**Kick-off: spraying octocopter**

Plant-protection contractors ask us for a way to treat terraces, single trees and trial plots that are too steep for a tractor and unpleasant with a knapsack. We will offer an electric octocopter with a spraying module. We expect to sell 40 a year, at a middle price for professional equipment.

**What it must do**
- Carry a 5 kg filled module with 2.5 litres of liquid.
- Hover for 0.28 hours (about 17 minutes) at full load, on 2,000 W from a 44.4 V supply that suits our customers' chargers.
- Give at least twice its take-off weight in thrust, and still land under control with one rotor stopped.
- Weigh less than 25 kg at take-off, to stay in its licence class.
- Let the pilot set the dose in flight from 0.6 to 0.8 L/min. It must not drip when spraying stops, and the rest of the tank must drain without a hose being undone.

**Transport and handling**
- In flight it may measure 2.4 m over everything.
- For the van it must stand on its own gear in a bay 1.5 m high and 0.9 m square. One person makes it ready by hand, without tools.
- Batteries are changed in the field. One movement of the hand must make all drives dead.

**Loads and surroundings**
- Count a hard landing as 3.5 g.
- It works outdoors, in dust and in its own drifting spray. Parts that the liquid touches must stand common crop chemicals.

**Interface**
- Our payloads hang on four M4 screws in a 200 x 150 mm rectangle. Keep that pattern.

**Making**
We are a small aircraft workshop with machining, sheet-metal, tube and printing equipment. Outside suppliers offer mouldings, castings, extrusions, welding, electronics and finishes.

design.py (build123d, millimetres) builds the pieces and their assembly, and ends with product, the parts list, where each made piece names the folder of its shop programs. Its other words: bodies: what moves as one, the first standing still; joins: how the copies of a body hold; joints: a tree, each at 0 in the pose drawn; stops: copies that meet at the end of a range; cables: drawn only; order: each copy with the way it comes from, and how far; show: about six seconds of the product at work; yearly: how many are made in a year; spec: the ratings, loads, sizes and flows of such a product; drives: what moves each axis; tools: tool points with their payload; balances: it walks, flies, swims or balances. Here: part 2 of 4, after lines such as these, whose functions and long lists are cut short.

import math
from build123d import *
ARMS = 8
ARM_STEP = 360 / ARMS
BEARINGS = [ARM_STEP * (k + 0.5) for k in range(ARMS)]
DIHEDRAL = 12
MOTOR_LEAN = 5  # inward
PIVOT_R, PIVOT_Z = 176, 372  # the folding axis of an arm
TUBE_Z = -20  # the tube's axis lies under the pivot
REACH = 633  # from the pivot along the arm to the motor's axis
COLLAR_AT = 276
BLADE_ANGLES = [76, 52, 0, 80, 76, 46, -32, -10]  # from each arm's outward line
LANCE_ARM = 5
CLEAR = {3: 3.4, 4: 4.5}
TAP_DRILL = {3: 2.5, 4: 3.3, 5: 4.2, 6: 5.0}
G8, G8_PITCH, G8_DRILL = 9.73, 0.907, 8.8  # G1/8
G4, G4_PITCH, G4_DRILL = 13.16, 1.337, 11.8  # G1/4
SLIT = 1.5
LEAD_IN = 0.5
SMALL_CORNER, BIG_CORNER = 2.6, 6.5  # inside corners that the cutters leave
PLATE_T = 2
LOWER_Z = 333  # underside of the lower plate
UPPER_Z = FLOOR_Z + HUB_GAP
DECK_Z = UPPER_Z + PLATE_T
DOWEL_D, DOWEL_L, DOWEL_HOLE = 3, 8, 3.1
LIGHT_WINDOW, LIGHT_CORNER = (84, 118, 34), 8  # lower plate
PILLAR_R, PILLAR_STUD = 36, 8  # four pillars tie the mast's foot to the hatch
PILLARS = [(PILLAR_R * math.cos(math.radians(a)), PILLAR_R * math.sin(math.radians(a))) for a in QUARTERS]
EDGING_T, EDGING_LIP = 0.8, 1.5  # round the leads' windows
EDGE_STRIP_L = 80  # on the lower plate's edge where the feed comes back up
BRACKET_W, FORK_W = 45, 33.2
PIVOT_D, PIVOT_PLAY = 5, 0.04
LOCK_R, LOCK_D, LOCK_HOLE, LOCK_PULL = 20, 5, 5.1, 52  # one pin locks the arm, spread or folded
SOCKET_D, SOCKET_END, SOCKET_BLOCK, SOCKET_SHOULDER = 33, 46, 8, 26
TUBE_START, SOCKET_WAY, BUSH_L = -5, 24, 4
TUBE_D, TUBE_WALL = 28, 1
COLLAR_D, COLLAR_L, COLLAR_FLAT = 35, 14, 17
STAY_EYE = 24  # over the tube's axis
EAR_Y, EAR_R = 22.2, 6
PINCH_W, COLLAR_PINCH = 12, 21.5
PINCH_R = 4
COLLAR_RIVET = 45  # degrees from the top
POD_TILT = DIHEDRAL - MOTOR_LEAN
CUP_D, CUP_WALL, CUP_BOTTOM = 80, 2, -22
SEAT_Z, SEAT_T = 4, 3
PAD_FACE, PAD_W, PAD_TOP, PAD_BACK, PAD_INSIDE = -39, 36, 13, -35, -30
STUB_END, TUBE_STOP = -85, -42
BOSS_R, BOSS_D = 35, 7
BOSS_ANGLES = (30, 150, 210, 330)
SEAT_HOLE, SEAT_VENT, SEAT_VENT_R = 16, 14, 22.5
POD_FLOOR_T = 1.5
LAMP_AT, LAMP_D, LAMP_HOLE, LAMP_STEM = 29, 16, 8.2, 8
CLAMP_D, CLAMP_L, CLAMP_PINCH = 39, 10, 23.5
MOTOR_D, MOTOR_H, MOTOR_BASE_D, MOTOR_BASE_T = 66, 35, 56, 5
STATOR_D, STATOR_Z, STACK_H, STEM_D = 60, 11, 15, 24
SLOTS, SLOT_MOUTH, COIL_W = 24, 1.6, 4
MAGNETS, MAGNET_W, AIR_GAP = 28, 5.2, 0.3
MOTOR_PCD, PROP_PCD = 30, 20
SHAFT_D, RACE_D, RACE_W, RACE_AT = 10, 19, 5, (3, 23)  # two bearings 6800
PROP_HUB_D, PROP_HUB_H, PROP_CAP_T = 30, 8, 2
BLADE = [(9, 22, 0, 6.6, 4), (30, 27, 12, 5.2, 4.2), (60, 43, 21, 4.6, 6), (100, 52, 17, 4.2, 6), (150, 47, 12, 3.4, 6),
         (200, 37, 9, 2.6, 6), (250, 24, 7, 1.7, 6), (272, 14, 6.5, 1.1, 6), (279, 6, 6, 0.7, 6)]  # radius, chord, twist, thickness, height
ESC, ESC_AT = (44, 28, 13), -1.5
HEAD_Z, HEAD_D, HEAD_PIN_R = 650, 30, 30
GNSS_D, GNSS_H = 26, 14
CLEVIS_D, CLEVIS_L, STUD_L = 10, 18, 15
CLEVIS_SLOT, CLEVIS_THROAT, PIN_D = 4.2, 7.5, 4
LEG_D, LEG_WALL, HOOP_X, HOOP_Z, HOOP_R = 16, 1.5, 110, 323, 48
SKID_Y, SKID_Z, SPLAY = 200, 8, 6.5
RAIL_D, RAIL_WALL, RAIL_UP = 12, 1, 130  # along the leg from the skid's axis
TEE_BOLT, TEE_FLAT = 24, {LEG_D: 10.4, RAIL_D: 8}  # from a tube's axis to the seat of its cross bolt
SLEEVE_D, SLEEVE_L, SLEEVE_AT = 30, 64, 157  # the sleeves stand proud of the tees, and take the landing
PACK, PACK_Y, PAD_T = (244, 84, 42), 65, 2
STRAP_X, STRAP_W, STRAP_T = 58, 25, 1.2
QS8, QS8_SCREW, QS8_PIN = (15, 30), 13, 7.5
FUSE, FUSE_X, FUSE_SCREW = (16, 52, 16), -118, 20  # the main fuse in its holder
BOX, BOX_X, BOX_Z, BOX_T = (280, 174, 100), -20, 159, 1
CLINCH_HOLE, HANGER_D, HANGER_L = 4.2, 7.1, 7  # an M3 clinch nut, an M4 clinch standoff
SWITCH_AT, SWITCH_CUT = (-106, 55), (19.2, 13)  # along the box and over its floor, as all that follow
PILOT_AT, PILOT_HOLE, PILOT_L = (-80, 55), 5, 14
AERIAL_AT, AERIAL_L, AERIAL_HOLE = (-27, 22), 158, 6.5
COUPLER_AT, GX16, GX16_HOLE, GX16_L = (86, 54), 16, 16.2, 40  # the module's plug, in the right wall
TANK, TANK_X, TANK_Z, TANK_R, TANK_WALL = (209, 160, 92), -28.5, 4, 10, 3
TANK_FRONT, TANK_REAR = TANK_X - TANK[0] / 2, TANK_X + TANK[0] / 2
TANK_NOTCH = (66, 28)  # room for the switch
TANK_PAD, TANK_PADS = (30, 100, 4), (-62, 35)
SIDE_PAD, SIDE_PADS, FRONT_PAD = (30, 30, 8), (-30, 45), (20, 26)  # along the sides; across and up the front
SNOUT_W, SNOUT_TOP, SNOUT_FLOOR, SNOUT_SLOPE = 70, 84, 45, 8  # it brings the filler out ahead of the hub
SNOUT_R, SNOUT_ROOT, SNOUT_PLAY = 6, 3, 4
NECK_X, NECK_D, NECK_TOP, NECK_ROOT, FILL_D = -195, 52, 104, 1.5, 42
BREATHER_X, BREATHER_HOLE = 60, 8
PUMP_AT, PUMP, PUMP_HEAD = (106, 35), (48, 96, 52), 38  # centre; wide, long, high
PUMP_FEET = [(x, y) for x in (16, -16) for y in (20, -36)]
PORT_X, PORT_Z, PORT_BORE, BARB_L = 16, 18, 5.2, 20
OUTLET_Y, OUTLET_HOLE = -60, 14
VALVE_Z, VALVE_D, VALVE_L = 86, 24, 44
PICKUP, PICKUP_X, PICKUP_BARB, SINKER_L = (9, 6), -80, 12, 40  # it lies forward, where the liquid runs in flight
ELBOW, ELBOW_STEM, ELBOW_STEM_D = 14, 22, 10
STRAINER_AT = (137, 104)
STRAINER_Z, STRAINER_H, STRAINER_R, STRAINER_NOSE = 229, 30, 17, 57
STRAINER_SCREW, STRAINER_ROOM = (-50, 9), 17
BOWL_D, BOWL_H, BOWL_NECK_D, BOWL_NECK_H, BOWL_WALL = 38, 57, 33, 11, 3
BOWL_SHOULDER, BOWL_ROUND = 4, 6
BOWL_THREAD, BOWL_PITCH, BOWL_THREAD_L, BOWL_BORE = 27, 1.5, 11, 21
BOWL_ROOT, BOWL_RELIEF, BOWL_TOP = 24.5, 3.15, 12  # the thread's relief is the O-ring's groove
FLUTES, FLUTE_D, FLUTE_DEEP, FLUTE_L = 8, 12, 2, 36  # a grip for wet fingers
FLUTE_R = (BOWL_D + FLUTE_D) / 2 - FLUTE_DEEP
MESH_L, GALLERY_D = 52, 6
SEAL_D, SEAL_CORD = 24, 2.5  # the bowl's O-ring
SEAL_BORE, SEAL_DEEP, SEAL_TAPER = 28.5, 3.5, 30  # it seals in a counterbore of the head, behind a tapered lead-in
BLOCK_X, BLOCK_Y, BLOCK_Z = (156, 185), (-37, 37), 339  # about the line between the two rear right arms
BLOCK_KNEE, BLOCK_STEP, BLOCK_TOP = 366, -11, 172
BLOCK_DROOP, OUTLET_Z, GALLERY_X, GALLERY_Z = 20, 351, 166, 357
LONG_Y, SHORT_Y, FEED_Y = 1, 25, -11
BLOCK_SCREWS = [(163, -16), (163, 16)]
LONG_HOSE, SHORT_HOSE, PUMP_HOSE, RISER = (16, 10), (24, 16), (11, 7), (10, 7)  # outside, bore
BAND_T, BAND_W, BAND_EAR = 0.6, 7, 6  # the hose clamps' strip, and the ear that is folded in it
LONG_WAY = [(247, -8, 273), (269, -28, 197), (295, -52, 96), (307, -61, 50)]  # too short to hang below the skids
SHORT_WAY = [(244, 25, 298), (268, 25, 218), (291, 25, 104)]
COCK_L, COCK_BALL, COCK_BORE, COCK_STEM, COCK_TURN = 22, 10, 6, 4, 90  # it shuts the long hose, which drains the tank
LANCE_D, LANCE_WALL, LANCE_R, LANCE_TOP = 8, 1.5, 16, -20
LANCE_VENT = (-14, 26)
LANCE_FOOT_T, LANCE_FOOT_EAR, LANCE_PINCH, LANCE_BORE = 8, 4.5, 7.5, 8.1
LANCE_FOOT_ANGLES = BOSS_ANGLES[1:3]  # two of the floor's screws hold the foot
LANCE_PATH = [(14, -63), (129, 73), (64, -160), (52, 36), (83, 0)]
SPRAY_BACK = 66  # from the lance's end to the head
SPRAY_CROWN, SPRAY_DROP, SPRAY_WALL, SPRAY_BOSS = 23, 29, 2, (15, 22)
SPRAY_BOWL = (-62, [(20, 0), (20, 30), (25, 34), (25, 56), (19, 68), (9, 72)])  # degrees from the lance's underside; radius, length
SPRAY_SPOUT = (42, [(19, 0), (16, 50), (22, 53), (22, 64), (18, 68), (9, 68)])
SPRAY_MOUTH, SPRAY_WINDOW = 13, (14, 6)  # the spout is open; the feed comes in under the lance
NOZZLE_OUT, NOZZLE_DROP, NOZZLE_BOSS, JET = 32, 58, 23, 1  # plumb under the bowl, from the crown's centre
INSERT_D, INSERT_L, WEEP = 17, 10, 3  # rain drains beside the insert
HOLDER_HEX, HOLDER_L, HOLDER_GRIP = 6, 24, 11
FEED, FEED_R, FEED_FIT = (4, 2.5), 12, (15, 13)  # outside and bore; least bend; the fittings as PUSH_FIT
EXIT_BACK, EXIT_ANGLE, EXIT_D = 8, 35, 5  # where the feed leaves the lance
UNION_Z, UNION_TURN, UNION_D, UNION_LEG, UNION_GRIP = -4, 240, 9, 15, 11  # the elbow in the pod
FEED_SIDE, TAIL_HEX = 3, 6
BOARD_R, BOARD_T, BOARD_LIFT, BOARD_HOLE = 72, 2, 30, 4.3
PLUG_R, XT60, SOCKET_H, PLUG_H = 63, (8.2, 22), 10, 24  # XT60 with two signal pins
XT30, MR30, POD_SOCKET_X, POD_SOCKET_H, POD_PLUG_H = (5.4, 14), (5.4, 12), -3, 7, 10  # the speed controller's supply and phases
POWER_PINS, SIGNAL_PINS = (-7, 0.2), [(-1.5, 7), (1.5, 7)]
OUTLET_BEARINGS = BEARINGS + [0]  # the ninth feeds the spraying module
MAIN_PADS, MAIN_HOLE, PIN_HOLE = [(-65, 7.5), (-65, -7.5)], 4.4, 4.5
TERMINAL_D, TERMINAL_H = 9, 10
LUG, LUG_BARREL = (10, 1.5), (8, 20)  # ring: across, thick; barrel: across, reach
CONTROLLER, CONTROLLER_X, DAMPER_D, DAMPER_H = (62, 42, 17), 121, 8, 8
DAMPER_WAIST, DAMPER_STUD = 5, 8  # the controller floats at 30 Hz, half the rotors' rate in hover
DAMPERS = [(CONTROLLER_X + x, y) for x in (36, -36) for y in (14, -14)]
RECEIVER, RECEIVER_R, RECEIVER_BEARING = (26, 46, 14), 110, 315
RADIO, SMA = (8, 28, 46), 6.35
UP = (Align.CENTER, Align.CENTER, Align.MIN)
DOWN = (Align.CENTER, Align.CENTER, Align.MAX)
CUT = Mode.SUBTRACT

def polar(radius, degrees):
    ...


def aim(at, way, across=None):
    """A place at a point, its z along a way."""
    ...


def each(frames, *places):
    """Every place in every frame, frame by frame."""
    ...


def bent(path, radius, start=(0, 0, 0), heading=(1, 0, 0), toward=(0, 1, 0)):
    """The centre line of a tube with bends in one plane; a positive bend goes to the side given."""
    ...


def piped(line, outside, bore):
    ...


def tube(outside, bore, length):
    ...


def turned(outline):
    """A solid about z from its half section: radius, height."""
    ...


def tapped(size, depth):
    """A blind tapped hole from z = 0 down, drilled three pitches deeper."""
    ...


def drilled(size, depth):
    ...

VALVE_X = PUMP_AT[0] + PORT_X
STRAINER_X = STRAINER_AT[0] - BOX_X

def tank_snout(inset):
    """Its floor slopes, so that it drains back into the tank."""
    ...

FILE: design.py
def tank_body(inset=0):
    """The tank's outside, or the room inside its wall."""
    long, wide, high = TANK
    with BuildPart() as body:
        with BuildSketch(Plane.XY.offset(TANK_Z + inset)) as plan:
            with Locations((TANK_X, 0)):
                Rectangle(long - 2 * inset, wide - 2 * inset)
            with Locations((TANK_FRONT, -wide / 2)):
                Rectangle(2 * (TANK_NOTCH[0] + inset), 2 * (TANK_NOTCH[1] + inset), mode=CUT)
            hollow = plan.vertices().sort_by_distance((TANK_X, 0))[0]
            fillet([v for v in plan.vertices() if v != hollow], TANK_R + 2 - inset)
            fillet(plan.vertices().sort_by_distance((hollow.X, hollow.Y))[0], TANK_R + inset)
        extrude(amount=high - 2 * inset)
        fillet(body.edges().group_by(Axis.Z)[0] + body.edges().group_by(Axis.Z)[-1], TANK_R - 2 - inset)
        add(tank_snout(inset))
        fillet(body.faces().filter_by(Axis.X).sort_by(Axis.X)[0].inner_wires()[0].edges(), SNOUT_ROOT + inset)
        with Locations((NECK_X, 0, NECK_TOP - inset)):
            Cylinder(NECK_D / 2 - inset, NECK_TOP - SNOUT_TOP + 1, align=DOWN)
        fillet(body.edges().filter_by(GeomType.CIRCLE).filter_by(lambda e: e.is_closed).sort_by(Axis.Z)[0], NECK_ROOT + inset)
    return body.part


def make_tank():
    """2.5 litres."""
    with BuildPart() as tank:
        add(tank_body())
        add(tank_body(TANK_WALL), mode=CUT)
        with Locations((NECK_X, 0, NECK_TOP)):
            Cylinder(FILL_D / 2, 2 * TANK_WALL, align=DOWN, mode=CUT)
        with Locations((BREATHER_X, 0, TANK_Z + TANK[2])):
            Cylinder(BREATHER_HOLE / 2, 2 * TANK_WALL, align=DOWN, mode=CUT)
        with Locations(aim((TANK_REAR, OUTLET_Y, PORT_Z), (1, 0, 0))):
            Cylinder(OUTLET_HOLE / 2, 2 * TANK_WALL, align=DOWN, mode=CUT)
    return tank.part


def foam_pad(long, wide, thick):
    with BuildPart() as pad:
        with BuildSketch():
            RectangleRounded(long, wide, 4)
        extrude(amount=thick)
    return pad.part


def make_tank_pad():
    return foam_pad(*TANK_PAD)


def make_side_pad():
    """Squeezed by a quarter between the tank and what stands round it."""
    return foam_pad(*SIDE_PAD)


def strainer_plan():
    with BuildSketch() as plan:
        Circle(STRAINER_R)
        Rectangle(STRAINER_NOSE, 2 * STRAINER_R, align=(Align.MAX, Align.CENTER))
        fillet(plan.vertices().group_by(Axis.X)[0], 3)
    return plan.sketch


STRAINER_INLET = (VALVE_X - STRAINER_X, BOX_Z + VALVE_Z - STRAINER_Z)


def make_strainer_head():
    """Liquid comes in at the side, runs down round the mesh and leaves at the top."""
    x, z = STRAINER_INLET
    with BuildPart() as head:
        extrude(strainer_plan(), amount=STRAINER_H)
        add(turned([(0, 0), (SEAL_BORE / 2 + LEAD_IN, 0), (SEAL_BORE / 2, LEAD_IN / math.tan(math.radians(SEAL_TAPER))), (SEAL_BORE / 2, SEAL_DEEP), (0, SEAL_DEEP)]), mode=CUT)
        Cylinder(BOWL_THREAD / 2, BOWL_THREAD_L + 3, align=UP, mode=CUT)
        Cylinder((BOWL_THREAD - BOWL_PITCH) / 2, STRAINER_ROOM, align=UP, mode=CUT)
        Cylinder(G4_DRILL / 2, STRAINER_H, align=UP, mode=CUT)
        with Locations((0, 0, STRAINER_H)):
            Cylinder(G4 / 2, 9, align=DOWN, mode=CUT)
        with Locations(aim((x, -STRAINER_R, z), (0, -1, 0))):
            Cylinder(G4 / 2, 10, align=DOWN, mode=CUT)
            add(drilled(G4_DRILL, STRAINER_R + 3), mode=CUT)
        with Locations(aim((-STRAINER_NOSE, 0, z), (-1, 0, 0))):
            Cylinder(G8 / 2, 9, align=DOWN, mode=CUT)
            add(drilled(G8_DRILL, 12), mode=CUT)
            add(drilled(GALLERY_D, STRAINER_NOSE - BOWL_BORE / 2), mode=CUT)
        with Locations(aim((STRAINER_SCREW[0], -STRAINER_R, STRAINER_SCREW[1]), (0, -1, 0))):
            add(tapped(3, 8), mode=CUT)
    return head.part


def make_strainer_bowl():
    """Screwed in by hand until its shoulder, at z = 0, seats on the head."""
    r, neck, root, floor = BOWL_D / 2, BOWL_NECK_D / 2, BOWL_ROOT / 2, 2 * BOWL_WALL - BOWL_H
    with BuildPart() as bowl:
        add(turned([(0, -BOWL_H), (r, -BOWL_H), (r, -BOWL_NECK_H - BOWL_SHOULDER), (neck, -BOWL_NECK_H), (neck, 0), (root, 0), (root, BOWL_RELIEF), (BOWL_THREAD / 2, BOWL_RELIEF),
                    (BOWL_THREAD / 2, BOWL_THREAD_L), (root, BOWL_TOP), (BOWL_BORE / 2, BOWL_TOP), (BOWL_BORE / 2, floor), (0, floor)]))
        fillet(bowl.edges().filter_by(GeomType.CIRCLE).sort_by(Axis.Z)[0], BOWL_ROUND)
        with PolarLocations(FLUTE_R, FLUTES), Locations((0, 0, -BOWL_H)):
            Cylinder(FLUTE_D / 2, FLUTE_L, align=UP, mode=CUT)
    return bowl.part


RISER_AT = tuple(Vector(STRAINER_AT).rotate(Axis.Z, -ARM_STEP))[:2]
DROOP = math.tan(math.radians(BLOCK_DROOP))
BLOCK_PORTS = [aim((BLOCK_X[1] - (BLOCK_KNEE - OUTLET_Z) * DROOP, y, OUTLET_Z), (1, 0, -DROOP), (0, 1, 0)) for y in (LONG_Y, SHORT_Y)]
GALLERY_PORT = aim((GALLERY_X, BLOCK_Y[0], GALLERY_Z), (0, -1, 0))
RISER_PORT = aim((*RISER_AT, BLOCK_Z), (0, 0, -1))
BACK_PORTS = [aim((BLOCK_X[0], y, GALLERY_Z), (-1, 0, 0)) for y in (FEED_Y, SHORT_Y)]  # feed, breather


def block_side(undercut):
    back, front = BLOCK_X
    with BuildSketch() as side:
        Polygon((back, BLOCK_Z), (front - undercut, BLOCK_Z), (front, BLOCK_KNEE), (BLOCK_TOP, UPPER_Z), (back, UPPER_Z), align=None)
    return side.sketch


def make_hose_block():
    """A gallery joins the riser to the lance's feed and the drain cock. Apart from it, the tank breathes through the short hose."""
    step = Plane.XZ.offset(-BLOCK_STEP)
    with BuildPart() as block:
        extrude(step * block_side(0), amount=BLOCK_STEP - BLOCK_Y[0])
        extrude(step * block_side((BLOCK_KNEE - BLOCK_Z) * DROOP), amount=BLOCK_STEP - BLOCK_Y[1])
        with Locations(GALLERY_PORT):
            Cylinder(G8 / 2, 7, align=DOWN, mode=CUT)
            add(drilled(G8_DRILL, LONG_Y - BLOCK_Y[0]), mode=CUT)
        with Locations(*BLOCK_PORTS, RISER_PORT):
            Cylinder(G4 / 2, 10, align=DOWN, mode=CUT)
        with Locations(*BLOCK_PORTS):
            add(drilled(G4_DRILL, 16), mode=CUT)
        with Locations(RISER_PORT):
            add(drilled(G4_DRILL, 22), mode=CUT)
        with Locations(*BACK_PORTS):
            Cylinder(2.5, 5, align=DOWN, mode=CUT)
            add(drilled(TAP_DRILL[5], GALLERY_X - BLOCK_X[0]), mode=CUT)
        with Locations(*[(x, y, UPPER_Z) for x, y in BLOCK_SCREWS]):
            add(tapped(4, 10), mode=CUT)
    return block.part


# ---------------------------------------------------------------- lance and spray head

def lance_line():
    """From its clamped end down; +x points away from the hub."""
    return bent(LANCE_PATH, LANCE_R, (0, 0, 0), (0, 0, -1), (1, 0, 0))


LANCE_END = aim(lance_line() @ 1, lance_line() % 1, (0, 1, 0))
SPRAY_SEAT = aim(lance_line() @ 1 - (lance_line() % 1) * SPRAY_BACK, (lance_line() % 1).cross(Vector(0, -1, 0)), lance_line() % 1)
SPRAY_MOUTHS = [Pos(0, 0, -SPRAY_DROP) * Rot(0, 180 - angle, 0) * Pos(0, 0, rows[-1][1]) for angle, rows in (SPRAY_BOWL, SPRAY_SPOUT)]
LANCE_RISE = -sum(angle for _, angle in LANCE_PATH) - 90 - MOTOR_LEAN  # of its last straight, over level
NOZZLE_SEAT = Pos(0, 0, -SPRAY_DROP) * Rot(0, 180 + LANCE_RISE, 0) * Pos(NOZZLE_OUT, 0, NOZZLE_DROP)  # its z points plumb down
LANCE_EXIT = Pos(-EXIT_BACK, 0, 0) * Rot(0, 90 + EXIT_ANGLE, 0)


def make_lance():
    """It stays dry: the feed runs inside it."""
    with BuildPart() as lance:
        add(piped(lance_line(), LANCE_D, LANCE_D - 2 * LANCE_WALL))
        with Locations(SPRAY_SEAT * LANCE_EXIT):
            Cylinder(EXIT_D / 2, 2 * LANCE_D, align=UP, mode=CUT)
    return lance.part


LANCE_SCREWS = [polar(BOSS_R, a) for a in LANCE_FOOT_ANGLES]
LANCE_PINCH_AT = (LANCE_VENT[0] + LANCE_PINCH, LANCE_VENT[1], LANCE_FOOT_T / 2)


def lance_foot_plan():
    (x, y), (u, v), ear, half = LANCE_SCREWS[0], LANCE_VENT, LANCE_FOOT_EAR, PINCH_W / 2
    crook, tip = (u - LANCE_D, v - half), u + LANCE_PINCH + PINCH_R
    with BuildSketch() as plan:
        Polygon((x - ear, -y - ear), (x + ear, -y - ear), crook, (tip, v - half), (tip, v + half), (x - ear, v + half), align=None)
        fillet(plan.vertices().filter_by(lambda p: p.Y < 0), ear - 0.5)
        fillet([plan.vertices().sort_by_distance(corner)[0] for corner in (crook, (x - ear, v + half))], BIG_CORNER)
    return plan.sketch


def make_lance_foot():
    """A slit clamp under the pod, about the pod's axis."""
    with BuildPart() as foot:
        extrude(lance_foot_plan(), amount=LANCE_FOOT_T)
        with Locations(*LANCE_SCREWS):
            Cylinder(CLEAR[3] / 2, LANCE_FOOT_T, align=UP, mode=CUT)
        with Locations(LANCE_VENT):
            Cylinder(LANCE_BORE / 2, LANCE_FOOT_T, align=UP, mode=CUT)
            Box(2 * LANCE_PINCH, SLIT, LANCE_FOOT_T, align=(Align.MIN, Align.CENTER, Align.MIN), mode=CUT)
        with Locations(aim(LANCE_PINCH_AT, (0, 1, 0))):
            Cylinder(CLEAR[3] / 2, PINCH_W / 2, align=UP, mode=CUT)
            Cylinder(1.5, PINCH_W / 2, align=DOWN, mode=CUT)
    return foot.part


def spray_body(inset):
    """A crown with two branches, the bowl cut level underneath: the outside, or the room in it."""
    with BuildPart() as body:
        with Locations(Pos(0, 0, -SPRAY_DROP) * Rot(90, 0, 0)):
            Sphere(SPRAY_CROWN - inset)
        for place, (_, rows) in zip(SPRAY_MOUTHS, (SPRAY_BOWL, SPRAY_SPOUT)):
            long = rows[-1][1]
            side = [(r - inset, z - long - inset * (z > rows[3][1])) for r, z in rows]
            with Locations(place):
                add(turned([(0, -long), *side, (0, -inset)]))
        with Locations(NOZZLE_SEAT * Pos(0, 0, -inset)):
            Cylinder(SPRAY_CROWN, SPRAY_CROWN, align=UP, mode=CUT)
    return body.part


def make_spray_head():
    """A dry hood that carries the nozzle, about the lance, which runs along x."""
    size, long = SPRAY_BOSS
    with BuildPart() as head:
        add(spray_body(0))
        with Locations(Rot(0, 90, 0)):
            Cylinder(size / 2, long)
        Box(long, size, SPRAY_DROP / 2, align=DOWN)
        add(spray_body(SPRAY_WALL), mode=CUT)
        with Locations(Rot(0, 90, 0)):
            Cylinder(LANCE_D / 2 + 0.1, long, mode=CUT)
        Box(*SPRAY_WINDOW, SPRAY_DROP / 2, align=DOWN, mode=CUT)
        with Locations(SPRAY_MOUTHS[1]):
            Cylinder(SPRAY_MOUTH / 2, 2 * SPRAY_WALL, align=DOWN, mode=CUT)
        with Locations(NOZZLE_SEAT):  # the seat of the threaded insert
            Cylinder(NOZZLE_BOSS / 2, INSERT_L, align=DOWN)
            Cylinder(INSERT_D / 2 + 0.1, INSERT_L, align=DOWN, mode=CUT)
            with Locations((0, NOZZLE_BOSS / 2 + WEEP / 2 + 0.5)):
                Cylinder(WEEP / 2, INSERT_L, align=DOWN, mode=CUT)
    return head.part


# ---------------------------------------------------------------- distribution board

def make_power_board():
    with BuildPart() as board:
        with BuildSketch():
            Circle(BOARD_R)
            with Locations(*PILLARS):
                Circle(BOARD_HOLE / 2, mode=CUT)
            with Locations(*MAIN_PADS):
                Circle(MAIN_HOLE / 2, mode=CUT)
            with Locations(*[Rot(0, 0, a) * Pos(PLUG_R, y) for a in OUTLET_BEARINGS for y in POWER_PINS]):
                Circle(PIN_HOLE / 2, mode=CUT)
        extrude(amount=BOARD_T)
    return board.part


# ---------------------------------------------------------------- bought: fasteners

KEY = {3: 2.5, 4: 3, 5: 4}
CAP_HEAD = {3: 5.5, 4: 7, 5: 8.5}
BUTTON_HEAD = {3: (5.7, 1.65, 2), 4: (7.6, 2.2, 2.5)}  # across, high, key
LOCK_NUT = {3: (5.5, 2.4, 4), 4: (7, 3.2, 5)}  # across flats, hexagon, high
THIN_NUT = {6: (10, 3)}
CLINCH_NUT = (6.3, 1.5)
KNOB_NECK, STANDOFF_THREAD = 2.2, 12


def hexagon(flats, height, bore=0):
    with BuildPart() as prism:
        with BuildSketch():
            RegularPolygon(flats / 2, 6, major_radius=False)
            if bore:
                Circle(bore / 2, mode=CUT)
        extrude(amount=height)
    return prism.part


def keyed(body, key, top, deep):
    with BuildPart() as piece:
        add(body)
        with Locations((0, 0, top - deep)):
            add(hexagon(key, deep), mode=CUT)
    return piece.part


def shank(size, length):
    return [(0, -length), (0.38 * size, -length), (size / 2, 0.12 * size - length), (size / 2, 0)]


def make_cap_screw(size, length):
    r = CAP_HEAD[size] / 2
    return keyed(turned([*shank(size, length), (r, 0), (r, size - 0.3), (r - 0.3, size), (0, size)]), KEY[size], size, 0.55 * size)


def make_button_screw(size, length):
    across, high, key = BUTTON_HEAD[size]
    r = across / 2
    with BuildPart() as screw:
        with BuildSketch(Plane.XZ):
            with BuildLine():
                Polyline((0.22 * across, high), (0, high), *shank(size, length), (r, 0), (r, 0.15 * high))
                RadiusArc((r, 0.15 * high), (0.22 * across, high), -0.6 * across)
            make_face()
        revolve(axis=Axis.Z)
    return keyed(screw.part, key, high, 0.65 * high)


def make_pivot_screw():
    r = (PIVOT_D - PIVOT_PLAY) / 2
    thread = [(x, z - BRACKET_W) for x, z in shank(4, 7)]
    return keyed(turned([*thread, (r, -BRACKET_W), (r, 0), (4.5, 0), (4.5, 4), (0, 4)]), 3, 4, 2.5)


def make_lock_nut(size):
    flats, body, high = LOCK_NUT[size]
    with BuildPart() as nut:
        add(hexagon(flats, body))
        Cone(0.49 * flats, 0.41 * flats, high, align=UP)
        Cylinder(size / 2, high, align=UP, mode=CUT)
    return nut.part


def make_thin_nut(size):
    return hexagon(*THIN_NUT[size], size)


def make_clinch_nut():
    (across, high), neck = CLINCH_NUT, CLINCH_HOLE / 2
    return turned([(1.5, -0.9), (neck, -0.9), (neck, 0), (across / 2, 0), (across / 2, high), (1.5, high)])


def make_dowel():
    with BuildPart() as dowel:
        Cylinder(DOWEL_D / 2, DOWEL_L, align=UP)
        chamfer(dowel.edges().filter_by(GeomType.CIRCLE), 0.3)
    return dowel.part


def make_rivet(outside):
    """Through a ring of that diameter and the arm's tube."""
    grip = (outside - TUBE_D) / 2 + TUBE_WALL
    return turned([(0, -grip - 3), (1.6, -grip - 3), (2.15, -grip - 1.2), (1.5, -grip), (1.5, 0), (3.15, 0), (3.15, 0.45), (2, 1.05), (1, 1.3), (1, 0.4), (0, 0.4)])


def make_spring_pin():
    with BuildPart() as pin:
        Cylinder(PIN_D / 2 + 0.02, CLEVIS_D)
        chamfer(pin.edges().filter_by(GeomType.CIRCLE), 0.4)
        Cylinder(PIN_D / 2 - 0.8, CLEVIS_D, mode=CUT)
        Box(0.5, PIN_D, CLEVIS_D, align=(Align.CENTER, Align.MIN, Align.CENTER), mode=CUT)
    return pin.part


def make_detent_pin(size, grip):
    """The shoulder bears at z = 0; a slot in the tip holds the catch."""
    r, tip = size / 2 - 0.03, -grip - 5
    with BuildPart() as pin:
        add(turned([(0, tip), (r - 0.6, tip), (r, tip + 0.6), (r, 0), (3.5, 0), (3.5, 1.5), (KNOB_NECK, 3), (KNOB_NECK, 7), (4, 9), (4, 11), (0, 11)]))
        with Locations((r, 0, -grip - 1.5)):
            Box(3, 1.2, 5, mode=CUT)
    return pin.part


def make_detent_catch(size, grip):
    """A bent leaf that springs out past the grip."""
    with BuildPart() as catch:
        with BuildSketch(Plane.XZ), Locations((size / 2, -grip)):
            Polygon((-1.53, -3.9), (-1.2, -3.9), (0.5, -0.7), (-0.6, 0.8), (-0.9, 0.6), (0.1, -0.7), (-1.53, -3.5), align=None)
        extrude(amount=0.55, both=True)
    return catch.part


def make_standoff(length):
    """Its M4 stud points to -z."""
    with BuildPart() as standoff:
        add(hexagon(7, length))
        add(turned([*shank(4, PILLAR_STUD), (0, 0)]))
        with Locations((0, 0, length)):
            Cylinder(2, STANDOFF_THREAD, align=DOWN, mode=CUT)
    return standoff.part


def make_skid_plug():
    r = LEG_D / 2 - LEG_WALL + 0.15
    return turned([(0, 0), (r - 2, 0), (r - 2, -11), (r - 0.8, -11), (r, -10), (r, 0), (LEG_D / 2, 0), (LEG_D / 2, 1.8), (LEG_D / 2 - 1.2, 3), (0, 3)])


def make_bush(hole):
    return tube(hole + 0.3, hole - 3, BUSH_L)


def make_grommet(hole, bore, wall):
    """The wall lies from z = 0 down."""
    r, rim = hole / 2, hole / 2 + 2.5
    return turned([(bore / 2, 2), (rim, 2), (rim, 0), (r, 0), (r, -wall), (rim, -wall), (rim, -wall - 2), (bore / 2, -wall - 2)])


def feed_window(inset=0):
    start, end, wide = LIGHT_WINDOW
    with BuildSketch() as window, Locations(((start + end) / 2, 0)):
        RectangleRounded(end - start - 2 * inset, wide - 2 * inset, LIGHT_CORNER - inset)
    return window.sketch


def make_edging(window):
    """A channel round a window; the plate lies from z = 0 up."""
    with BuildPart() as edging:
        extrude(Plane.XY.offset(-EDGING_T) * window(-EDGING_LIP), amount=PLATE_T + 2 * EDGING_T)
        extrude(window(-EDGING_LIP), amount=PLATE_T, mode=CUT)
        extrude(window(), amount=PLATE_T)
        extrude(Plane.XY.offset(-EDGING_T) * window(EDGING_T), amount=PLATE_T + 2 * EDGING_T, mode=CUT)
    return edging.part


def make_edge_strip():
    """A straight length of the same channel; the plate lies from z = 0 up, and ends at x = 0."""
    with BuildPart() as strip:
        with BuildSketch(Plane.XZ):
            with Locations((EDGING_T, -EDGING_T)):
                Rectangle(EDGING_LIP + EDGING_T, PLATE_T + 2 * EDGING_T, align=(Align.MAX, Align.MIN))
            Rectangle(EDGING_LIP, PLATE_T, align=(Align.MAX, Align.MIN), mode=CUT)
        extrude(amount=EDGE_STRIP_L / 2, both=True)
    return strip.part


# ---------------------------------------------------------------- bought: drives

BELL_Z, BELL_TOP, BELL_WALL = STATOR_Z - 2, MOTOR_H - 2, 1.5
BELL_ROOM = MOTOR_H - 6


def make_motor_base():
    with BuildPart() as base:
        with BuildSketch():
            Circle(MOTOR_BASE_D / 2)
            with PolarLocations(SEAT_VENT_R - 1, 4):
                RectangleRounded(9, 13, 2, mode=CUT)
            with PolarLocations(MOTOR_PCD / 2, 4, 45):
                Circle(2, mode=CUT)
        extrude(amount=MOTOR_BASE_T)
        Cylinder(STEM_D / 2, RACE_AT[1] + RACE_W, align=UP)
        Cylinder(RACE_D / 2 - 1.5, MOTOR_H, align=UP, mode=CUT)
        Cylinder(RACE_D / 2, RACE_AT[0] + RACE_W, align=UP, mode=CUT)
        with Locations((0, 0, RACE_AT[1])):
            Cylinder(RACE_D / 2, RACE_W, align=UP, mode=CUT)
    return base.part


def make_motor_stator():
    with BuildPart() as stator:
        with BuildSketch(Plane.XY.offset(STATOR_Z)):
            Circle(STATOR_D / 2)
            Circle(STATOR_D / 2 - 1.8, mode=CUT)
            with PolarLocations(STATOR_D / 2, SLOTS, 180 / SLOTS):
                Rectangle(6, SLOT_MOUTH, mode=CUT)
            Circle(STEM_D / 2 + 5)
            Circle(STEM_D / 2, mode=CUT)
        extrude(amount=STACK_H)
        with PolarLocations(SEAT_VENT_R, SLOTS), Locations((0, 0, STATOR_Z + STACK_H / 2)):
            Box(12, COIL_W, STACK_H + 5)
    return stator.part


def make_motor_bearing():
    return tube(RACE_D, SHAFT_D + 0.02, RACE_W)


def make_motor_bell():
    """With its magnets, the shaft and its end screw; the shaft's top centres the propeller."""
    inside = MOTOR_D / 2 - BELL_WALL
    with BuildPart() as bell:
        add(turned([(0, 1), (SHAFT_D / 2 + 1.2, 1), (SHAFT_D / 2 + 1.2, RACE_AT[0]), (SHAFT_D / 2, RACE_AT[0]), (SHAFT_D / 2, RACE_AT[1] + RACE_W), (SHAFT_D / 2 + 1.2, RACE_AT[1] + RACE_W),
                    (SHAFT_D / 2 + 1.2, BELL_ROOM), (PROP_HUB_D / 2, BELL_ROOM), (PROP_HUB_D / 2, BELL_TOP - 2.5), (inside, BELL_TOP - 2.5), (inside, BELL_Z), (MOTOR_D / 2, BELL_Z),
                    (MOTOR_D / 2, BELL_TOP - 1), (MOTOR_D / 2 - 1, BELL_TOP), (PROP_HUB_D / 2, BELL_TOP), (PROP_HUB_D / 2, MOTOR_H), (SHAFT_D / 2, MOTOR_H), (SHAFT_D / 2, MOTOR_H + 5), (0, MOTOR_H + 5)]))
        with BuildSketch(Plane.XY.offset(STATOR_Z)):
            with PolarLocations(STATOR_D / 2 + AIR_GAP, MAGNETS):
                Rectangle(inside + 0.2 - STATOR_D / 2 - AIR_GAP, MAGNET_W, align=(Align.MIN, Align.CENTER))
        extrude(amount=STACK_H)
        with BuildSketch(Plane.XY.offset(BELL_ROOM)):
            with PolarLocations(SEAT_VENT_R + 1, 6):
                Circle(6)
            with PolarLocations(PROP_PCD / 2, 4, 45):
                Circle(1.5)
        extrude(amount=MOTOR_H - BELL_ROOM, mode=CUT)
    return bell.part


def blade_section(radius, chord, twist, thick, height, hand):
    """A cambered section, its leading edge toward the side that it turns to."""
    back = [(0.42, 0), (0.34, 0.42), (0.08, 0.66), (-0.28, 0.42), (-0.58, 0)]
    face = [(0.42, 0), (0.34, -0.3), (0.08, -0.32), (-0.28, -0.14), (-0.58, 0)]
    with BuildSketch(Plane.YZ.offset(radius)) as section:
        with BuildLine():
            for side in (back, face):
                points = [Vector(u * chord, v * thick).rotate(Axis.Z, twist) for u, v in side]
                Spline(*[(hand * p.X, p.Y + height) for p in points])
        make_face()
    return section.sketch


def make_propeller(hand):
    """Hand 1 turns anticlockwise, seen from above."""
    with BuildPart() as blade:
        loft([blade_section(*row, hand) for row in BLADE])
    with BuildPart() as propeller:
        Cylinder(PROP_HUB_D / 2, PROP_HUB_H, align=UP)
        with PolarLocations(0, 2):
            add(blade.part)
        with Locations((0, 0, PROP_HUB_H)):
            Cylinder(PROP_HUB_D / 2 + 0.5, PROP_HUB_H, align=UP, mode=CUT)
        Cylinder(SHAFT_D / 2 + 0.02, PROP_HUB_H, align=UP, mode=CUT)
        with PolarLocations(PROP_PCD / 2, 4, 45):
            Cylinder(CLEAR[3] / 2, PROP_HUB_H, align=UP, mode=CUT)
    return propeller.part


# ---------------------------------------------------------------- bought: electrics

def case(long, wide, high, corner):
    with BuildPart() as body:
        with BuildSketch():
            RectangleRounded(long, wide, corner)
        extrude(amount=high)
    return body.part


POD_SOCKETS = [aim((POD_SOCKET_X + side, 0, ESC[2] + XT30[0] / 2), (side, 0, 0), (0, 0, 1)) for side in (-1, 1)]  # supply, phases


def make_speed_controller():
    with BuildPart() as unit:
        add(case(*ESC, 2))
        for place, size in zip(POD_SOCKETS, (XT30, MR30)):
            with Locations(place):
                add(make_socket(size, POD_SOCKET_H))
    return unit.part


def make_lamp():
    with BuildPart() as lamp:
        Cylinder(LAMP_D / 2, 7, align=UP)
        fillet(lamp.edges().sort_by(Axis.Z)[-1], 5)
        Cylinder(4, LAMP_STEM, align=DOWN)
    return lamp.part


def make_lamp_nut():
    return hexagon(10, 2, 8)


def keyed_plan(size, inset=0):
    """An XT connector's outline: two corners are cut off."""
    with BuildSketch() as plan:
        Rectangle(size[0] - 2 * inset, size[1] - 2 * inset)
        chamfer(plan.vertices().group_by(Axis.Y)[0], size[0] / 4 - inset / 2)
    return plan.sketch


def make_socket(size, high=SOCKET_H):
    """It stands on z = 0 and takes its plug from above."""
    with BuildPart() as socket:
        extrude(keyed_plan(size), amount=high)
        extrude(Plane.XY.offset(2) * keyed_plan(size, 0.8), amount=high, mode=CUT)
    return socket.part


def make_plug(size, high=SOCKET_H, grip=PLUG_H):
    """Placed as its socket is."""
    with BuildPart() as plug:
        extrude(Plane.XY.offset(high) * keyed_plan(size), amount=grip)
        extrude(Plane.XY.offset(3) * keyed_plan(size, 0.785), amount=high - 3)
    return plug.part


def make_main_socket():
    """The panel lies from z = 0 up, on its flange."""
    with BuildPart() as socket:
        add(make_socket(QS8))
        with BuildSketch():
            SlotOverall(2 * QS8_SCREW + 7, 7)
            Rectangle(*QS8)
            with GridLocations(2 * QS8_SCREW, 1, 2, 1):
                Circle(1.5, mode=CUT)
        extrude(amount=-4)
    return socket.part


def make_main_terminal():
    """An M5 bush, whose pin is soldered in the board."""
    r, pin = TERMINAL_D / 2, MAIN_HOLE / 2 - 0.05
    return turned([(0, -BOARD_T - 1), (pin, -BOARD_T - 1), (pin, 0), (r, 0), (r, TERMINAL_H), (2.5, TERMINAL_H), (2.5, 1.5), (0, 1.5)])


def make_main_lug():
    """Its sleeved barrel points to -x."""
    (across, thick), (barrel, reach) = LUG, LUG_BARREL
    with BuildPart() as lug:
        with BuildSketch():
            Circle(across / 2)
            Rectangle(across, barrel, align=(Align.MAX, Align.CENTER))
            Circle(2.65, mode=CUT)
        extrude(amount=thick)
        with Locations(aim((-reach, 0, barrel / 2), (1, 0, 0))):
            Cylinder(barrel / 2, reach - barrel, align=UP)
            Cylinder(barrel / 2 - 1, reach - across, align=UP, mode=CUT)
    return lug.part


def make_module_socket():
    """GX16; the wall lies from z = 0 up, on its flange."""
    r = GX16 / 2
    return turned([(0, -12), (5, -12), (5, -7.5), (r, -7.5), (r, -2.5), (9.5, -2.5), (9.5, 0), (r, 0), (r, 11.5), (6.6, 11.5), (6.6, 0.5), (0, 0.5)])


def make_module_plug():
    """With its screwed ring."""
    r = GX16 / 2
    return turned([(0, 1), (6.45, 1), (6.45, 11.5), (r, 11.5), (r, 4.5), (9.5, 4.5), (9.5, 15), (8.5, 15), (8.5, 28), (6, 32), (6, GX16_L), (0, GX16_L)])


def make_main_fuse():
    with BuildPart() as holder:
        add(case(*FUSE, 4))
        chamfer(holder.edges().group_by(Axis.Z)[-1], 1.5)
        with GridLocations(1, 2 * FUSE_SCREW, 1, 2):
            Cylinder(1.5, 8, align=UP, mode=CUT)
    return holder.part


def make_pack():
    with BuildPart() as pack:
        Box(*PACK, align=UP)
        fillet(pack.edges(), 3)
    return pack.part


def make_strap():
    """It lies round a pack and under the tray, whose underside is z = 0."""
    high = PLATE_T + PAD_T + PACK[2]
    with BuildPart() as strap:
        with BuildSketch(Plane.YZ), Locations((0, high / 2)):
            RectangleRounded(PACK[1] + 2 * STRAP_T, high + 2 * STRAP_T, 1 + STRAP_T)
            RectangleRounded(PACK[1], high, 1, mode=CUT)
        extrude(amount=STRAP_W / 2, both=True)
        with Locations((0, PACK[1] / 2 + STRAP_T + 1, high / 2)):  # buckle
            Box(STRAP_W + 4, 2, 12)
    return strap.part


def make_flight_controller():
    with BuildPart() as unit:
        add(case(*CONTROLLER, 4))
        chamfer(unit.edges().group_by(Axis.Z)[-1], 1.5)
        add(case(CONTROLLER[0] + 20, CONTROLLER[1] - 4, 2, 4))
        with Locations(*[(x - CONTROLLER_X, y) for x, y in DAMPERS]):
            Cylinder(CLEAR[3] / 2, 2, align=UP, mode=CUT)
    return unit.part


def make_damper_stud():
    return turned([*shank(3, DAMPER_STUD), (DAMPER_D / 2 - 0.3, 0), (DAMPER_D / 2 - 0.3, 1), (0, 1)])


def make_damper_rubber():
    r, waist, top = DAMPER_D / 2, DAMPER_WAIST / 2, DAMPER_H - 1
    return turned([(0, 1), (r, 1), (waist, 2.5), (waist, top - 1.5), (r, top), (0, top)])


def make_receiver():
    return case(*RECEIVER, 3)


def make_satellite_unit():
    with BuildPart() as unit:
        Cylinder(GNSS_D / 2, GNSS_H, align=UP)
    return unit.part


def make_arming_button():
    return turned([(0, -18), (5, -18), (5, -12), (6, -12), (6, 0), (7, 0), (7, 0.7), (6.2, 1.5), (4.5, 1.5), (4.5, 1.8), (0, 1.8)])


def make_button_nut():
    return hexagon(14, 3, 12)

def make_rocker_switch():
    """Its rim bears at z = 0; two wedges catch behind the wall."""
    long, wide = SWITCH_CUT
    with BuildPart() as switch:
        add(case(long + 1.8, wide + 2, 2, 1))
        Box(long - 0.3, wide - 0.3, 12.5, align=DOWN)
        with BuildSketch(Plane.XZ):
            Polygon((long / 2 - 0.2, -BOX_T), (long / 2 + 0.5, -BOX_T - 0.3), (long / 2 - 0.2, -8), align=None)
            mirror(about=Plane.YZ)
        extrude(amount=3, both=True)
        with BuildSketch(Plane.XZ):
            Polygon((-8, 2), (8, 2), (7, 5), (0, 2.6), (-8, 2.4), align=None)
        extrude(amount=wide / 2 - 1, both=True)
        with Locations((0, 0, -12.5), (7, 0, -12.5)):
            Box(0.8, 4.8, 7.5, align=DOWN)
    return switch.part


def make_pilot_lamp():
    """Its rim bears at z = 0; a bead catches behind the wall."""
    r = PILOT_HOLE / 2 - 0.1
    return turned([(0, -PILOT_L), (r, -PILOT_L), (r, -5), (r + 0.5, -BOX_T - 0.3), (r, -BOX_T), (r, 0), (3.5, 0), (3.5, 1), (1.5, 2.5), (0, 2.5)])


def make_radio():
    """Its SMA socket stands out from z = 0."""
    thick, wide, long = RADIO
    with BuildPart() as radio:
        with Locations((long / 2 - 12, 0, -thick)):
            add(case(long, wide, thick, 2))
        Cylinder(SMA / 2, 9, align=UP)
    return radio.part


def make_radio_nut():
    return hexagon(8, 2, SMA)


def make_aerial():
    with BuildPart() as aerial:
        add(turned([(SMA / 2, 0), (5, 0), (5, 22), (4, 26), (4, AERIAL_L - 16), (5, AERIAL_L - 14), (5, AERIAL_L - 4), (0, AERIAL_L - 4), (0, 5), (SMA / 2, 5)]))
        fillet(aerial.edges().filter_by(GeomType.CIRCLE).sort_by(Axis.Z)[-1], 3)
    return aerial.part


# ---------------------------------------------------------------- bought: wet parts

def tail(bore, length, start=0):
    """A hose tail's outside, from its shoulder to its tip."""
    r = bore / 2
    return [(r, start), (r, start + 0.7 * length), (r + 0.6, start + 0.7 * length), (r - 0.3, start + length)]


def barb(bore, length, wall=1.5):
    return turned([(bore / 2 - wall, 0), *tail(bore, length), (bore / 2 - wall, length)])


def pump_barb(length):
    return barb(PUMP_HOSE[1], length, (PUMP_HOSE[1] - PORT_BORE) / 2)


def make_pump():
    """It stands on z = 0, its head toward -y."""
    wide, long, high = PUMP
    with BuildPart() as pump:
        with Locations((0, -long / 2 + PUMP_HEAD / 2, 0)):
            add(case(wide, PUMP_HEAD, high, 5))
        with Locations(aim((0, -long / 2 + PUMP_HEAD, high - wide / 2), (0, 1, 0))):
            Cylinder(wide / 2 - 3, long - PUMP_HEAD, align=UP)
        with Locations((0, PUMP_FEET[0][1], 0)):
            add(case(wide, 12, 12, 2))
        with Locations(*PUMP_FEET):
            Cylinder(1.5, 8, align=UP, mode=CUT)
        with Locations(*[aim((x, -long / 2, PORT_Z - BOX_T), (0, -1, 0)) for x in (PORT_X, -PORT_X)]):
            add(pump_barb(BARB_L))
            Cylinder(PORT_BORE / 2, 12, align=DOWN, mode=CUT)
        with Locations(aim((0, -long / 2 + 10, PORT_Z - BOX_T), (1, 0, 0))):  # the way through its check valves
            Cylinder(3, 2 * PORT_X + 6, mode=CUT)
    return pump.part


def make_valve():
    """Its G1/4 stem points to -z, and clamps the box's wall to the strainer."""
    with BuildPart() as valve:
        add(hexagon(19, 6))
        with Locations((0, 0, 6)):
            Cylinder(VALVE_D / 2, VALVE_L - 6, align=UP)
        Cylinder(G4 / 2, 9, align=DOWN)
        with Locations((0, 0, VALVE_L)):
            add(pump_barb(BARB_L))
        Cylinder(PORT_BORE / 2, 2 * VALVE_L, mode=CUT)
    return valve.part


def make_tank_grommet(hole, pipe):
    """A top hat, which the pipe in it spreads."""
    r, bore = hole / 2 + 0.1, pipe / 2 - 0.2
    return turned([(bore, 2), (r + 2, 2), (r + 2, 0), (r, 0), (r, -TANK_WALL - 2), (r - 1, -TANK_WALL - 4), (bore, -TANK_WALL - 4)])


def make_tank_elbow():
    """The stem to -x goes through the grommet and ends in the pickup's tail; the other tail points to +y."""
    with BuildPart() as elbow:
        Box(ELBOW, ELBOW, ELBOW)
        with Locations(aim((-ELBOW / 2, 0, 0), (-1, 0, 0))):
            add(turned([(0, 0), (ELBOW_STEM_D / 2, 0), (ELBOW_STEM_D / 2, ELBOW_STEM), *tail(PICKUP[1], PICKUP_BARB, ELBOW_STEM), (0, ELBOW_STEM + PICKUP_BARB)]))
        with Locations(aim((0, ELBOW / 2, 0), (0, 1, 0))):
            add(pump_barb(BARB_L - 2))
        with Locations(aim((3, 0, 0), (-1, 0, 0))):
            Cylinder(PICKUP[1] / 2 - 0.8, 4 * ELBOW, align=UP, mode=CUT)
        with Locations(aim((0, -3, 0), (0, 1, 0))):
            Cylinder(PORT_BORE / 2, ELBOW, align=UP, mode=CUT)
    return elbow.part


def make_sinker():
    """A weighted gauze that keeps grit from pump and valve, drawn with slots; its tail points to +z."""
    r, bore = PICKUP[0] / 2, PICKUP[1] / 2 - 0.8
    with BuildPart() as sinker:
        add(turned([(0, -SINKER_L), (r - 1, -SINKER_L), (r, 1 - SINKER_L), (r, 0), *tail(PICKUP[1], PICKUP_BARB), (bore, PICKUP_BARB), (bore, 4 - SINKER_L), (0, 4 - SINKER_L)]))
        with PolarLocations(0, 2, 0, 180), Locations((0, 0, -SINKER_L / 2)):
            Box(2 * PICKUP[0], 2, SINKER_L - 12, mode=CUT)
    return sinker.part


def make_filler_plug():
    """Its bead catches under the neck's top wall."""
    r, under = FILL_D / 2 + 0.2, -TANK_WALL - 0.6
    return turned([(r - 4, -8), (r - 1, -8), (r + 0.5, under - 1), (r, under), (r, 0), (NECK_D / 2, 0), (NECK_D / 2, 3), (4, 3), (4, 10), (6, 12), (6, 14), (0, 14), (0, 0), (r - 4, 0)])


def make_mesh():
    """A gauze thimble, drawn with slots; its open end is z = 0."""
    with BuildPart() as mesh:
        Cylinder(G4_DRILL / 2 + 0.1, MESH_L, align=DOWN)
        Cylinder(G4_DRILL / 2 - 0.4, MESH_L - 1, align=DOWN, mode=CUT)
        with PolarLocations(0, 2, 0, 180), Locations((0, 0, -MESH_L / 2 - 5)):
            Box(G4, 3, MESH_L - 18, mode=CUT)
    return mesh.part


def make_bowl_seal():
    with BuildPart() as seal:
        Torus((SEAL_D + SEAL_CORD) / 2, SEAL_CORD / 2)
    return seal.part


def make_port_plug():
    with BuildPart() as plug:
        Cylinder(G8 / 2, 6, align=DOWN)
    return keyed(plug.part, 5, 0, 4)


def make_push_fitting(thread, long, flats, size, high, deep):
    """Its thread points to -z; the tube goes in from above."""
    with BuildPart() as fitting:
        add(hexagon(flats, high / 4))
        Cylinder(flats / 2 - 0.1, high - 3, align=UP)
        Cylinder(size / 2 + 2, high, align=UP)
        Cylinder(thread / 2, long, align=DOWN)
        Cylinder(0.28 * thread, 2 * high, mode=CUT)
        with Locations((0, 0, high)):
            Cylinder(size / 2, deep, align=DOWN, mode=CUT)
    return fitting.part


def make_lance_elbow():
    """A push-in union about its corner, open to -z and to +x."""
    legs = [aim((0, 0, 0), (0, 0, -1)), aim((0, 0, 0), (1, 0, 0))]
    with BuildPart() as elbow:
        Box(UNION_D, UNION_D, UNION_D)
        with Locations(*legs):
            Cylinder(UNION_D / 2 - 0.2, UNION_LEG, align=UP)
        with Locations(*each(legs, Pos(0, 0, UNION_LEG))):
            Cylinder(FEED[0] / 2, UNION_GRIP, align=DOWN, mode=CUT)
        Box(FEED[0] - 0.6, FEED[0] - 0.6, FEED[0] - 0.6, mode=CUT)
        with Locations(*legs):
            Cylinder(FEED[0] / 2 - 0.5, UNION_LEG, align=UP, mode=CUT)
    return elbow.part


def make_hose_tail(bore, flats):
    with BuildPart() as fitting:
        add(hexagon(flats, TAIL_HEX))
        with Locations((0, 0, TAIL_HEX)):
            add(barb(bore, BARB_L))
        Cylinder(G4 / 2, 8, align=DOWN)
        Cylinder(3.5, 2 * BARB_L, mode=CUT)
    return fitting.part


def make_ear_clamp(size):
    with BuildPart() as clamp:
        Cylinder(size / 2 + BAND_T, BAND_W)
        with Locations((size / 2, 0, 0)):
            Box(BAND_EAR, BAND_EAR, BAND_W)
            Box(BAND_EAR - 2 * BAND_T, BAND_EAR - 2 * BAND_T, BAND_W, mode=CUT)
        Cylinder(size / 2, BAND_W, mode=CUT)
    return clamp.part


COCK_AXIS = aim((0, 0, COCK_L / 2 + 2), (0, 1, 0), (1, 0, 0))


def make_cock_body():
    """Its G1/4 thread points to -z, its tail to +z and its stem to +y."""
    with BuildPart() as body:
        add(hexagon(17, TAIL_HEX))
        Cylinder(8, COCK_L, align=UP)
        with Locations((0, 0, COCK_L)):
            add(barb(LONG_HOSE[1], BARB_L))
        Cylinder(G4 / 2, 8, align=DOWN)
        with Locations(COCK_AXIS):
            Cylinder(COCK_STEM, COCK_BALL + 1, align=UP)
            Sphere(COCK_BALL / 2 + 0.05, mode=CUT)
            Cylinder(COCK_STEM / 2 + 0.05, COCK_L, align=UP, mode=CUT)
        Cylinder(COCK_BORE / 2, 4 * COCK_L, mode=CUT)
    return body.part


def make_cock_lever():
    """With its ball, about the stem; shut, the lever and the ball's bore lie across the pipe."""
    with BuildPart() as lever:
        Sphere(COCK_BALL / 2)
        Cylinder(COCK_STEM / 2, COCK_BALL + 2, align=UP)
        with BuildSketch(Plane.XY.offset(COCK_BALL + 1.2)), Locations((-COCK_BALL / 2, 0)):
            SlotCenterToCenter(COCK_BALL, 2 * COCK_STEM)
        extrude(amount=COCK_STEM)
        with Locations(Rot(0, 90, 0)):
            Cylinder(COCK_BORE / 2, 2 * COCK_BALL, mode=CUT)
    return lever.part


def make_lance_plug():
    r, head = LANCE_D / 2 - LANCE_WALL - 0.05, LANCE_D / 2
    return turned([(0, -14), (r - 0.5, -14), (r, -12), (r, 0), (head, 0), (head, 2), (head - 1, 3), (0, 3)])


def make_knee_tie():
    """A cable tie; the cord runs through its head."""
    with BuildPart() as tie:
        Cylinder(LANCE_D / 2 + 1.2, 5)
        with Locations((0, LANCE_D / 2 + 2.5)):
            Box(6, 5, 7)
        Cylinder(LANCE_D / 2, 7, mode=CUT)
    return tie.part


def make_nozzle_holder():
    """A check valve in it shuts below 0.7 bar. The nozzle screws in from +z, and the feed goes in from -z."""
    with BuildPart() as holder:
        add(hexagon(17, HOLDER_HEX))
        Cylinder(G4 / 2, INSERT_L - 2, align=DOWN)
        Cylinder(UNION_D / 2, HOLDER_L, align=DOWN)
        Cylinder(FEED[0] / 2 - 0.5, HOLDER_L, align=DOWN, mode=CUT)
        with Locations((0, 0, HOLDER_HEX)):
            Cylinder(G8 / 2, 9, align=DOWN, mode=CUT)
        with Locations((0, 0, -HOLDER_L)):
            Cylinder(FEED[0] / 2, HOLDER_GRIP, align=UP, mode=CUT)
    return holder.part


def make_nozzle():
    with BuildPart() as nozzle:
        add(hexagon(13, 4))
        Cylinder(G8 / 2, 8, align=DOWN)
        Cylinder(2.5, 8, align=DOWN, mode=CUT)
        Cylinder(JET / 2, 4, align=UP, mode=CUT)
    return nozzle.part


def hose_line(port, shoulder, way):
    """Straight over the tail, then hanging."""
    start, off = [(port * Pos(0, 0, shoulder + z)).position for z in (0, BARB_L + 1)]
    return Wire([Edge.make_line(start, off), Edge.make_spline([off, *way], tangents=[off - start, Vector(way[-1]) - Vector(way[-2])])])


HOSE_SHOULDERS = (COCK_L, TAIL_HEX)
HOSE_LINES = [hose_line(*hose) for hose in zip(BLOCK_PORTS, HOSE_SHOULDERS, (LONG_WAY, SHORT_WAY))]
PUMP_FACE = PUMP_AT[1] - PUMP[1] / 2
VALVE_FACE = BOX[1] / 2 - BOX_T - VALVE_L
SUCTION_X, SUCTION_L = PUMP_AT[0] - PORT_X, PUMP_FACE - OUTLET_Y - ELBOW / 2
SINKER_AT = Vector(PICKUP_X, 0, TANK_Z + TANK_WALL + PICKUP[0] / 2 + 0.4)


def make_pickup_hose():
    start, over = Vector(SUCTION_X - ELBOW / 2 - ELBOW_STEM, OUTLET_Y, PORT_Z), Vector(-PICKUP_BARB - 1, 0, 0)
    droop = Edge.make_spline([start + over, SINKER_AT - over], tangents=[over, over])
    return piped(Wire([Edge.make_line(start, start + over), droop, Edge.make_line(SINKER_AT - over, SINKER_AT)]), *PICKUP)


def make_delivery_hose():
    straight = BARB_L + 2
    line = bent([(straight, 180), (straight + VALVE_FACE - PUMP_FACE, 0)], (VALVE_Z - PORT_Z) / 2, (VALVE_X, PUMP_FACE, PORT_Z), (0, -1, 0), (0, 0, 1))
    return piped(line, *PUMP_HOSE)


def laid(start, first, points, end, last):
    """A tube's centre line from one place to another, along the z of each: a straight, a curve through the points, a straight."""
    off, on = (start * Pos(0, 0, first)).position, (end * Pos(0, 0, -last)).position
    curve = Edge.make_spline([off, *points, on], tangents=[start.z_axis.direction, end.z_axis.direction], scale=False)
    return Wire([Edge.make_line(start.position, off), curve, Edge.make_line(on, end.position)])


FEED_STARTS = [Rot(0, 0, ARM_STEP) * port * Pos(0, 0, FEED_FIT[0] - FEED_FIT[1]) for port in BACK_PORTS]
FEED_END = Rot(0, 0, BEARINGS[LANCE_ARM]) * aim((150, FEED_SIDE, PIVOT_Z + TUBE_Z), (1, 0, 0))


def make_hub_feed():
    """It leaves the hub by the nearest window, and goes round the hatch under the lower plate."""
    rows = [(118, 40, 346), (104, 37.5, 330), (93, 22, 326), (90, 0, 326), (90, -25, 326), (90, -50, 326), (92, -76, 326), (99, -90, 333), (114, -101, 346)]  # radius, bearing, height
    return piped(laid(FEED_STARTS[0], FEED_FIT[1] + 1, [(*polar(r, a), z) for r, a, z in rows], FEED_END, 4), *FEED)


def make_breather():
    """From the hose block down between the packs, into the top of the tank."""
    end = aim((BOX_X + BREATHER_X, 0, BOX_Z + TANK_Z + TANK[2] - TANK_WALL - 4), (0, 0, -1))
    return piped(laid(FEED_STARTS[1], FEED_FIT[1] + 1, [(70, 90, 349), (63, 70, 331), (54, 45, 320), (44, 16, 315)], end, 38), *FEED)


POD = Pos(REACH, 0, TUBE_Z) * Rot(0, POD_TILT, 0)
UNION = Pos(*LANCE_VENT, UNION_Z) * Rot(0, 0, UNION_TURN)
ARM_FEED_START = aim((SOCKET_BLOCK, FEED_SIDE, TUBE_Z - 1), (1, 0, 0))


def make_arm_feed():
    """About the arm's pivot: through the tube to the elbow in the pod."""
    end = POD * UNION * aim((UNION_LEG - UNION_GRIP, 0, 0), (-1, 0, 0))
    return piped(laid(ARM_FEED_START, REACH + PAD_BACK - SOCKET_BLOCK, [], end, UNION_GRIP + 0.5), *FEED)


def make_lance_feed():
    """Placed as the lance is: down its bore, out into the hood, and round to the nozzle's holder."""
    spare = UNION_Z - UNION_LEG + UNION_GRIP - LANCE_TOP
    (first, bend), *middle, (last, _) = LANCE_PATH
    inside = bent([(spare + first, bend), *middle, (last - SPRAY_BACK - EXIT_BACK - FEED_R * math.tan(math.radians(EXIT_ANGLE / 2)), 0)], LANCE_R, (0, 0, spare), (0, 0, -1), (1, 0, 0))
    curl = bent([(1, EXIT_ANGLE), (6, 100), (1, 0)], FEED_R, inside @ 1 - inside % 1, inside % 1, -SPRAY_SEAT.z_axis.direction).edges()[1:-1]
    rest = laid(aim(curl[-1] @ 1, curl[-1] % 1), 5, [], SPRAY_SEAT * NOZZLE_SEAT * Pos(0, 0, HOLDER_GRIP - HOLDER_L), HOLDER_GRIP + 0.5)
    return piped(Wire([*inside.edges(), *curl, *rest.edges()]), *FEED)


# ---------------------------------------------------------------- where everything lies

def spot(frame, x=0, y=0, z=0):
    return [round(v, 3) for v in (frame * Pos(x, y, z)).position]


def way(frame, x=0, y=0, z=0):
    return [round(v, 6) for v in (frame * Pos(x, y, z)).position - frame.position]


def span(start, end, pin):
    """A rod's place: z from its hinge to its far pin, y along the pins."""
    along = end.position - start.position
    return aim(start.position, along, Vector(pin).cross(along))


FLIP = Rot(180, 0, 0)
SIDEWAYS = Rot(-90, 0, 0)  # z to +y
CRAFT = Pos(0, 0, SLEEVE_D / 2 - SKID_Z)  # it stands on its sleeves
UNDER, DECK = CRAFT * Pos(0, 0, LOWER_Z), CRAFT * Pos(0, 0, DECK_Z)
SECTORS = [CRAFT * Rot(0, 0, a) for a in BEARINGS]
ROOTS = each(SECTORS, Pos(PIVOT_R, 0, PIVOT_Z))
PIVOTS = [root * SIDEWAYS * Rot(0 if k % 2 else 180, 0, 0) for k, root in enumerate(ROOTS)]  # every screw draws out away from the hose block
SOCKETS = each(ROOTS, Rot(0, -DIHEDRAL, 0))
LOCKS = each(SOCKETS, Pos(LOCK_R, BRACKET_W / 2, 0) * SIDEWAYS)
COLLARS = each(SOCKETS, Pos(COLLAR_AT, 0, TUBE_Z))
COLLAR_RIVETS = each(COLLARS, Rot(-COLLAR_RIVET, 0, 0) * Pos(0, 0, COLLAR_D / 2))
STUBS = each(SOCKETS, Pos(REACH, 0, TUBE_Z))
PODS = each(SOCKETS, POD)
ESCS = each(PODS, Pos(ESC_AT, 0, CUP_BOTTOM))
FLOOR_SCREWS = [(k, a) for k in range(ARMS) for a in BOSS_ANGLES if k != LANCE_ARM or a not in LANCE_FOOT_ANGLES]
POD_FLOORS = each(PODS, Pos(0, 0, CUP_BOTTOM - POD_FLOOR_T))
POD_CLAMPS = each(STUBS, Pos(STUB_END + CLAMP_L / 2 + 1, 0, 0))
MOTORS = each(PODS, Pos(0, 0, SEAT_Z))
BELLS = [motor * Rot(0, 0, a) for motor, a in zip(MOTORS, BLADE_ANGLES)]
PROPS = each(BELLS, Pos(0, 0, MOTOR_H))

STAY_HEADS, STAY_FEET = each(SECTORS, Pos(HEAD_PIN_R, 0, HEAD_Z)), each(COLLARS, Pos(0, 0, STAY_EYE))
LINK_HEADS, LINK_FEET = each(COLLARS, Pos(0, -EAR_Y, 0)), each(COLLARS[-1:] + COLLARS[:-1], Pos(0, EAR_Y, 0))
STAYS = [span(head, foot, way(sector, y=1)) for head, foot, sector in zip(STAY_HEADS, STAY_FEET, SECTORS)]
LINKS = [span(head, foot, (0, 0, 1)) for head, foot in zip(LINK_HEADS, LINK_FEET)]
STAY_ENDS = each(STAYS, Pos(0, 0, (STAY_FEET[0].position - STAY_HEADS[0].position).length) * Rot(0, 180, 0))
LINK_ENDS = each(LINKS, Pos(0, 0, (LINK_FEET[0].position - LINK_HEADS[0].position).length) * Rot(0, 180, 0))
DETENTS = each(STAY_ENDS + LINK_ENDS, SIDEWAYS * Pos(0, 0, CLEVIS_D / 2) * Rot(0, 0, -90))

SIDES = (-1, 1)
SKIDS = [CRAFT * Pos(0, side * SKID_Y, SKID_Z) * Rot(side * SPLAY, 0, 0) for side in SIDES]
FOOT_TEES = each(SKIDS, Pos(HOOP_X, 0, 0), Pos(-HOOP_X, 0, 0))
RAIL_TEES = each(SKIDS, *[aim((side * HOOP_X, 0, RAIL_UP), (-side, 0, 0), (0, 0, 1)) for side in (1, -1)])
TEE_BOLTS = [(tee_at * Pos(0, 0, z) * SIDEWAYS, TEE_FLAT[size]) for tees, branch in ((FOOT_TEES, LEG_D), (RAIL_TEES, RAIL_D))
             for tee_at in tees for z, size in ((0, LEG_D), (TEE_BOLT, branch))]
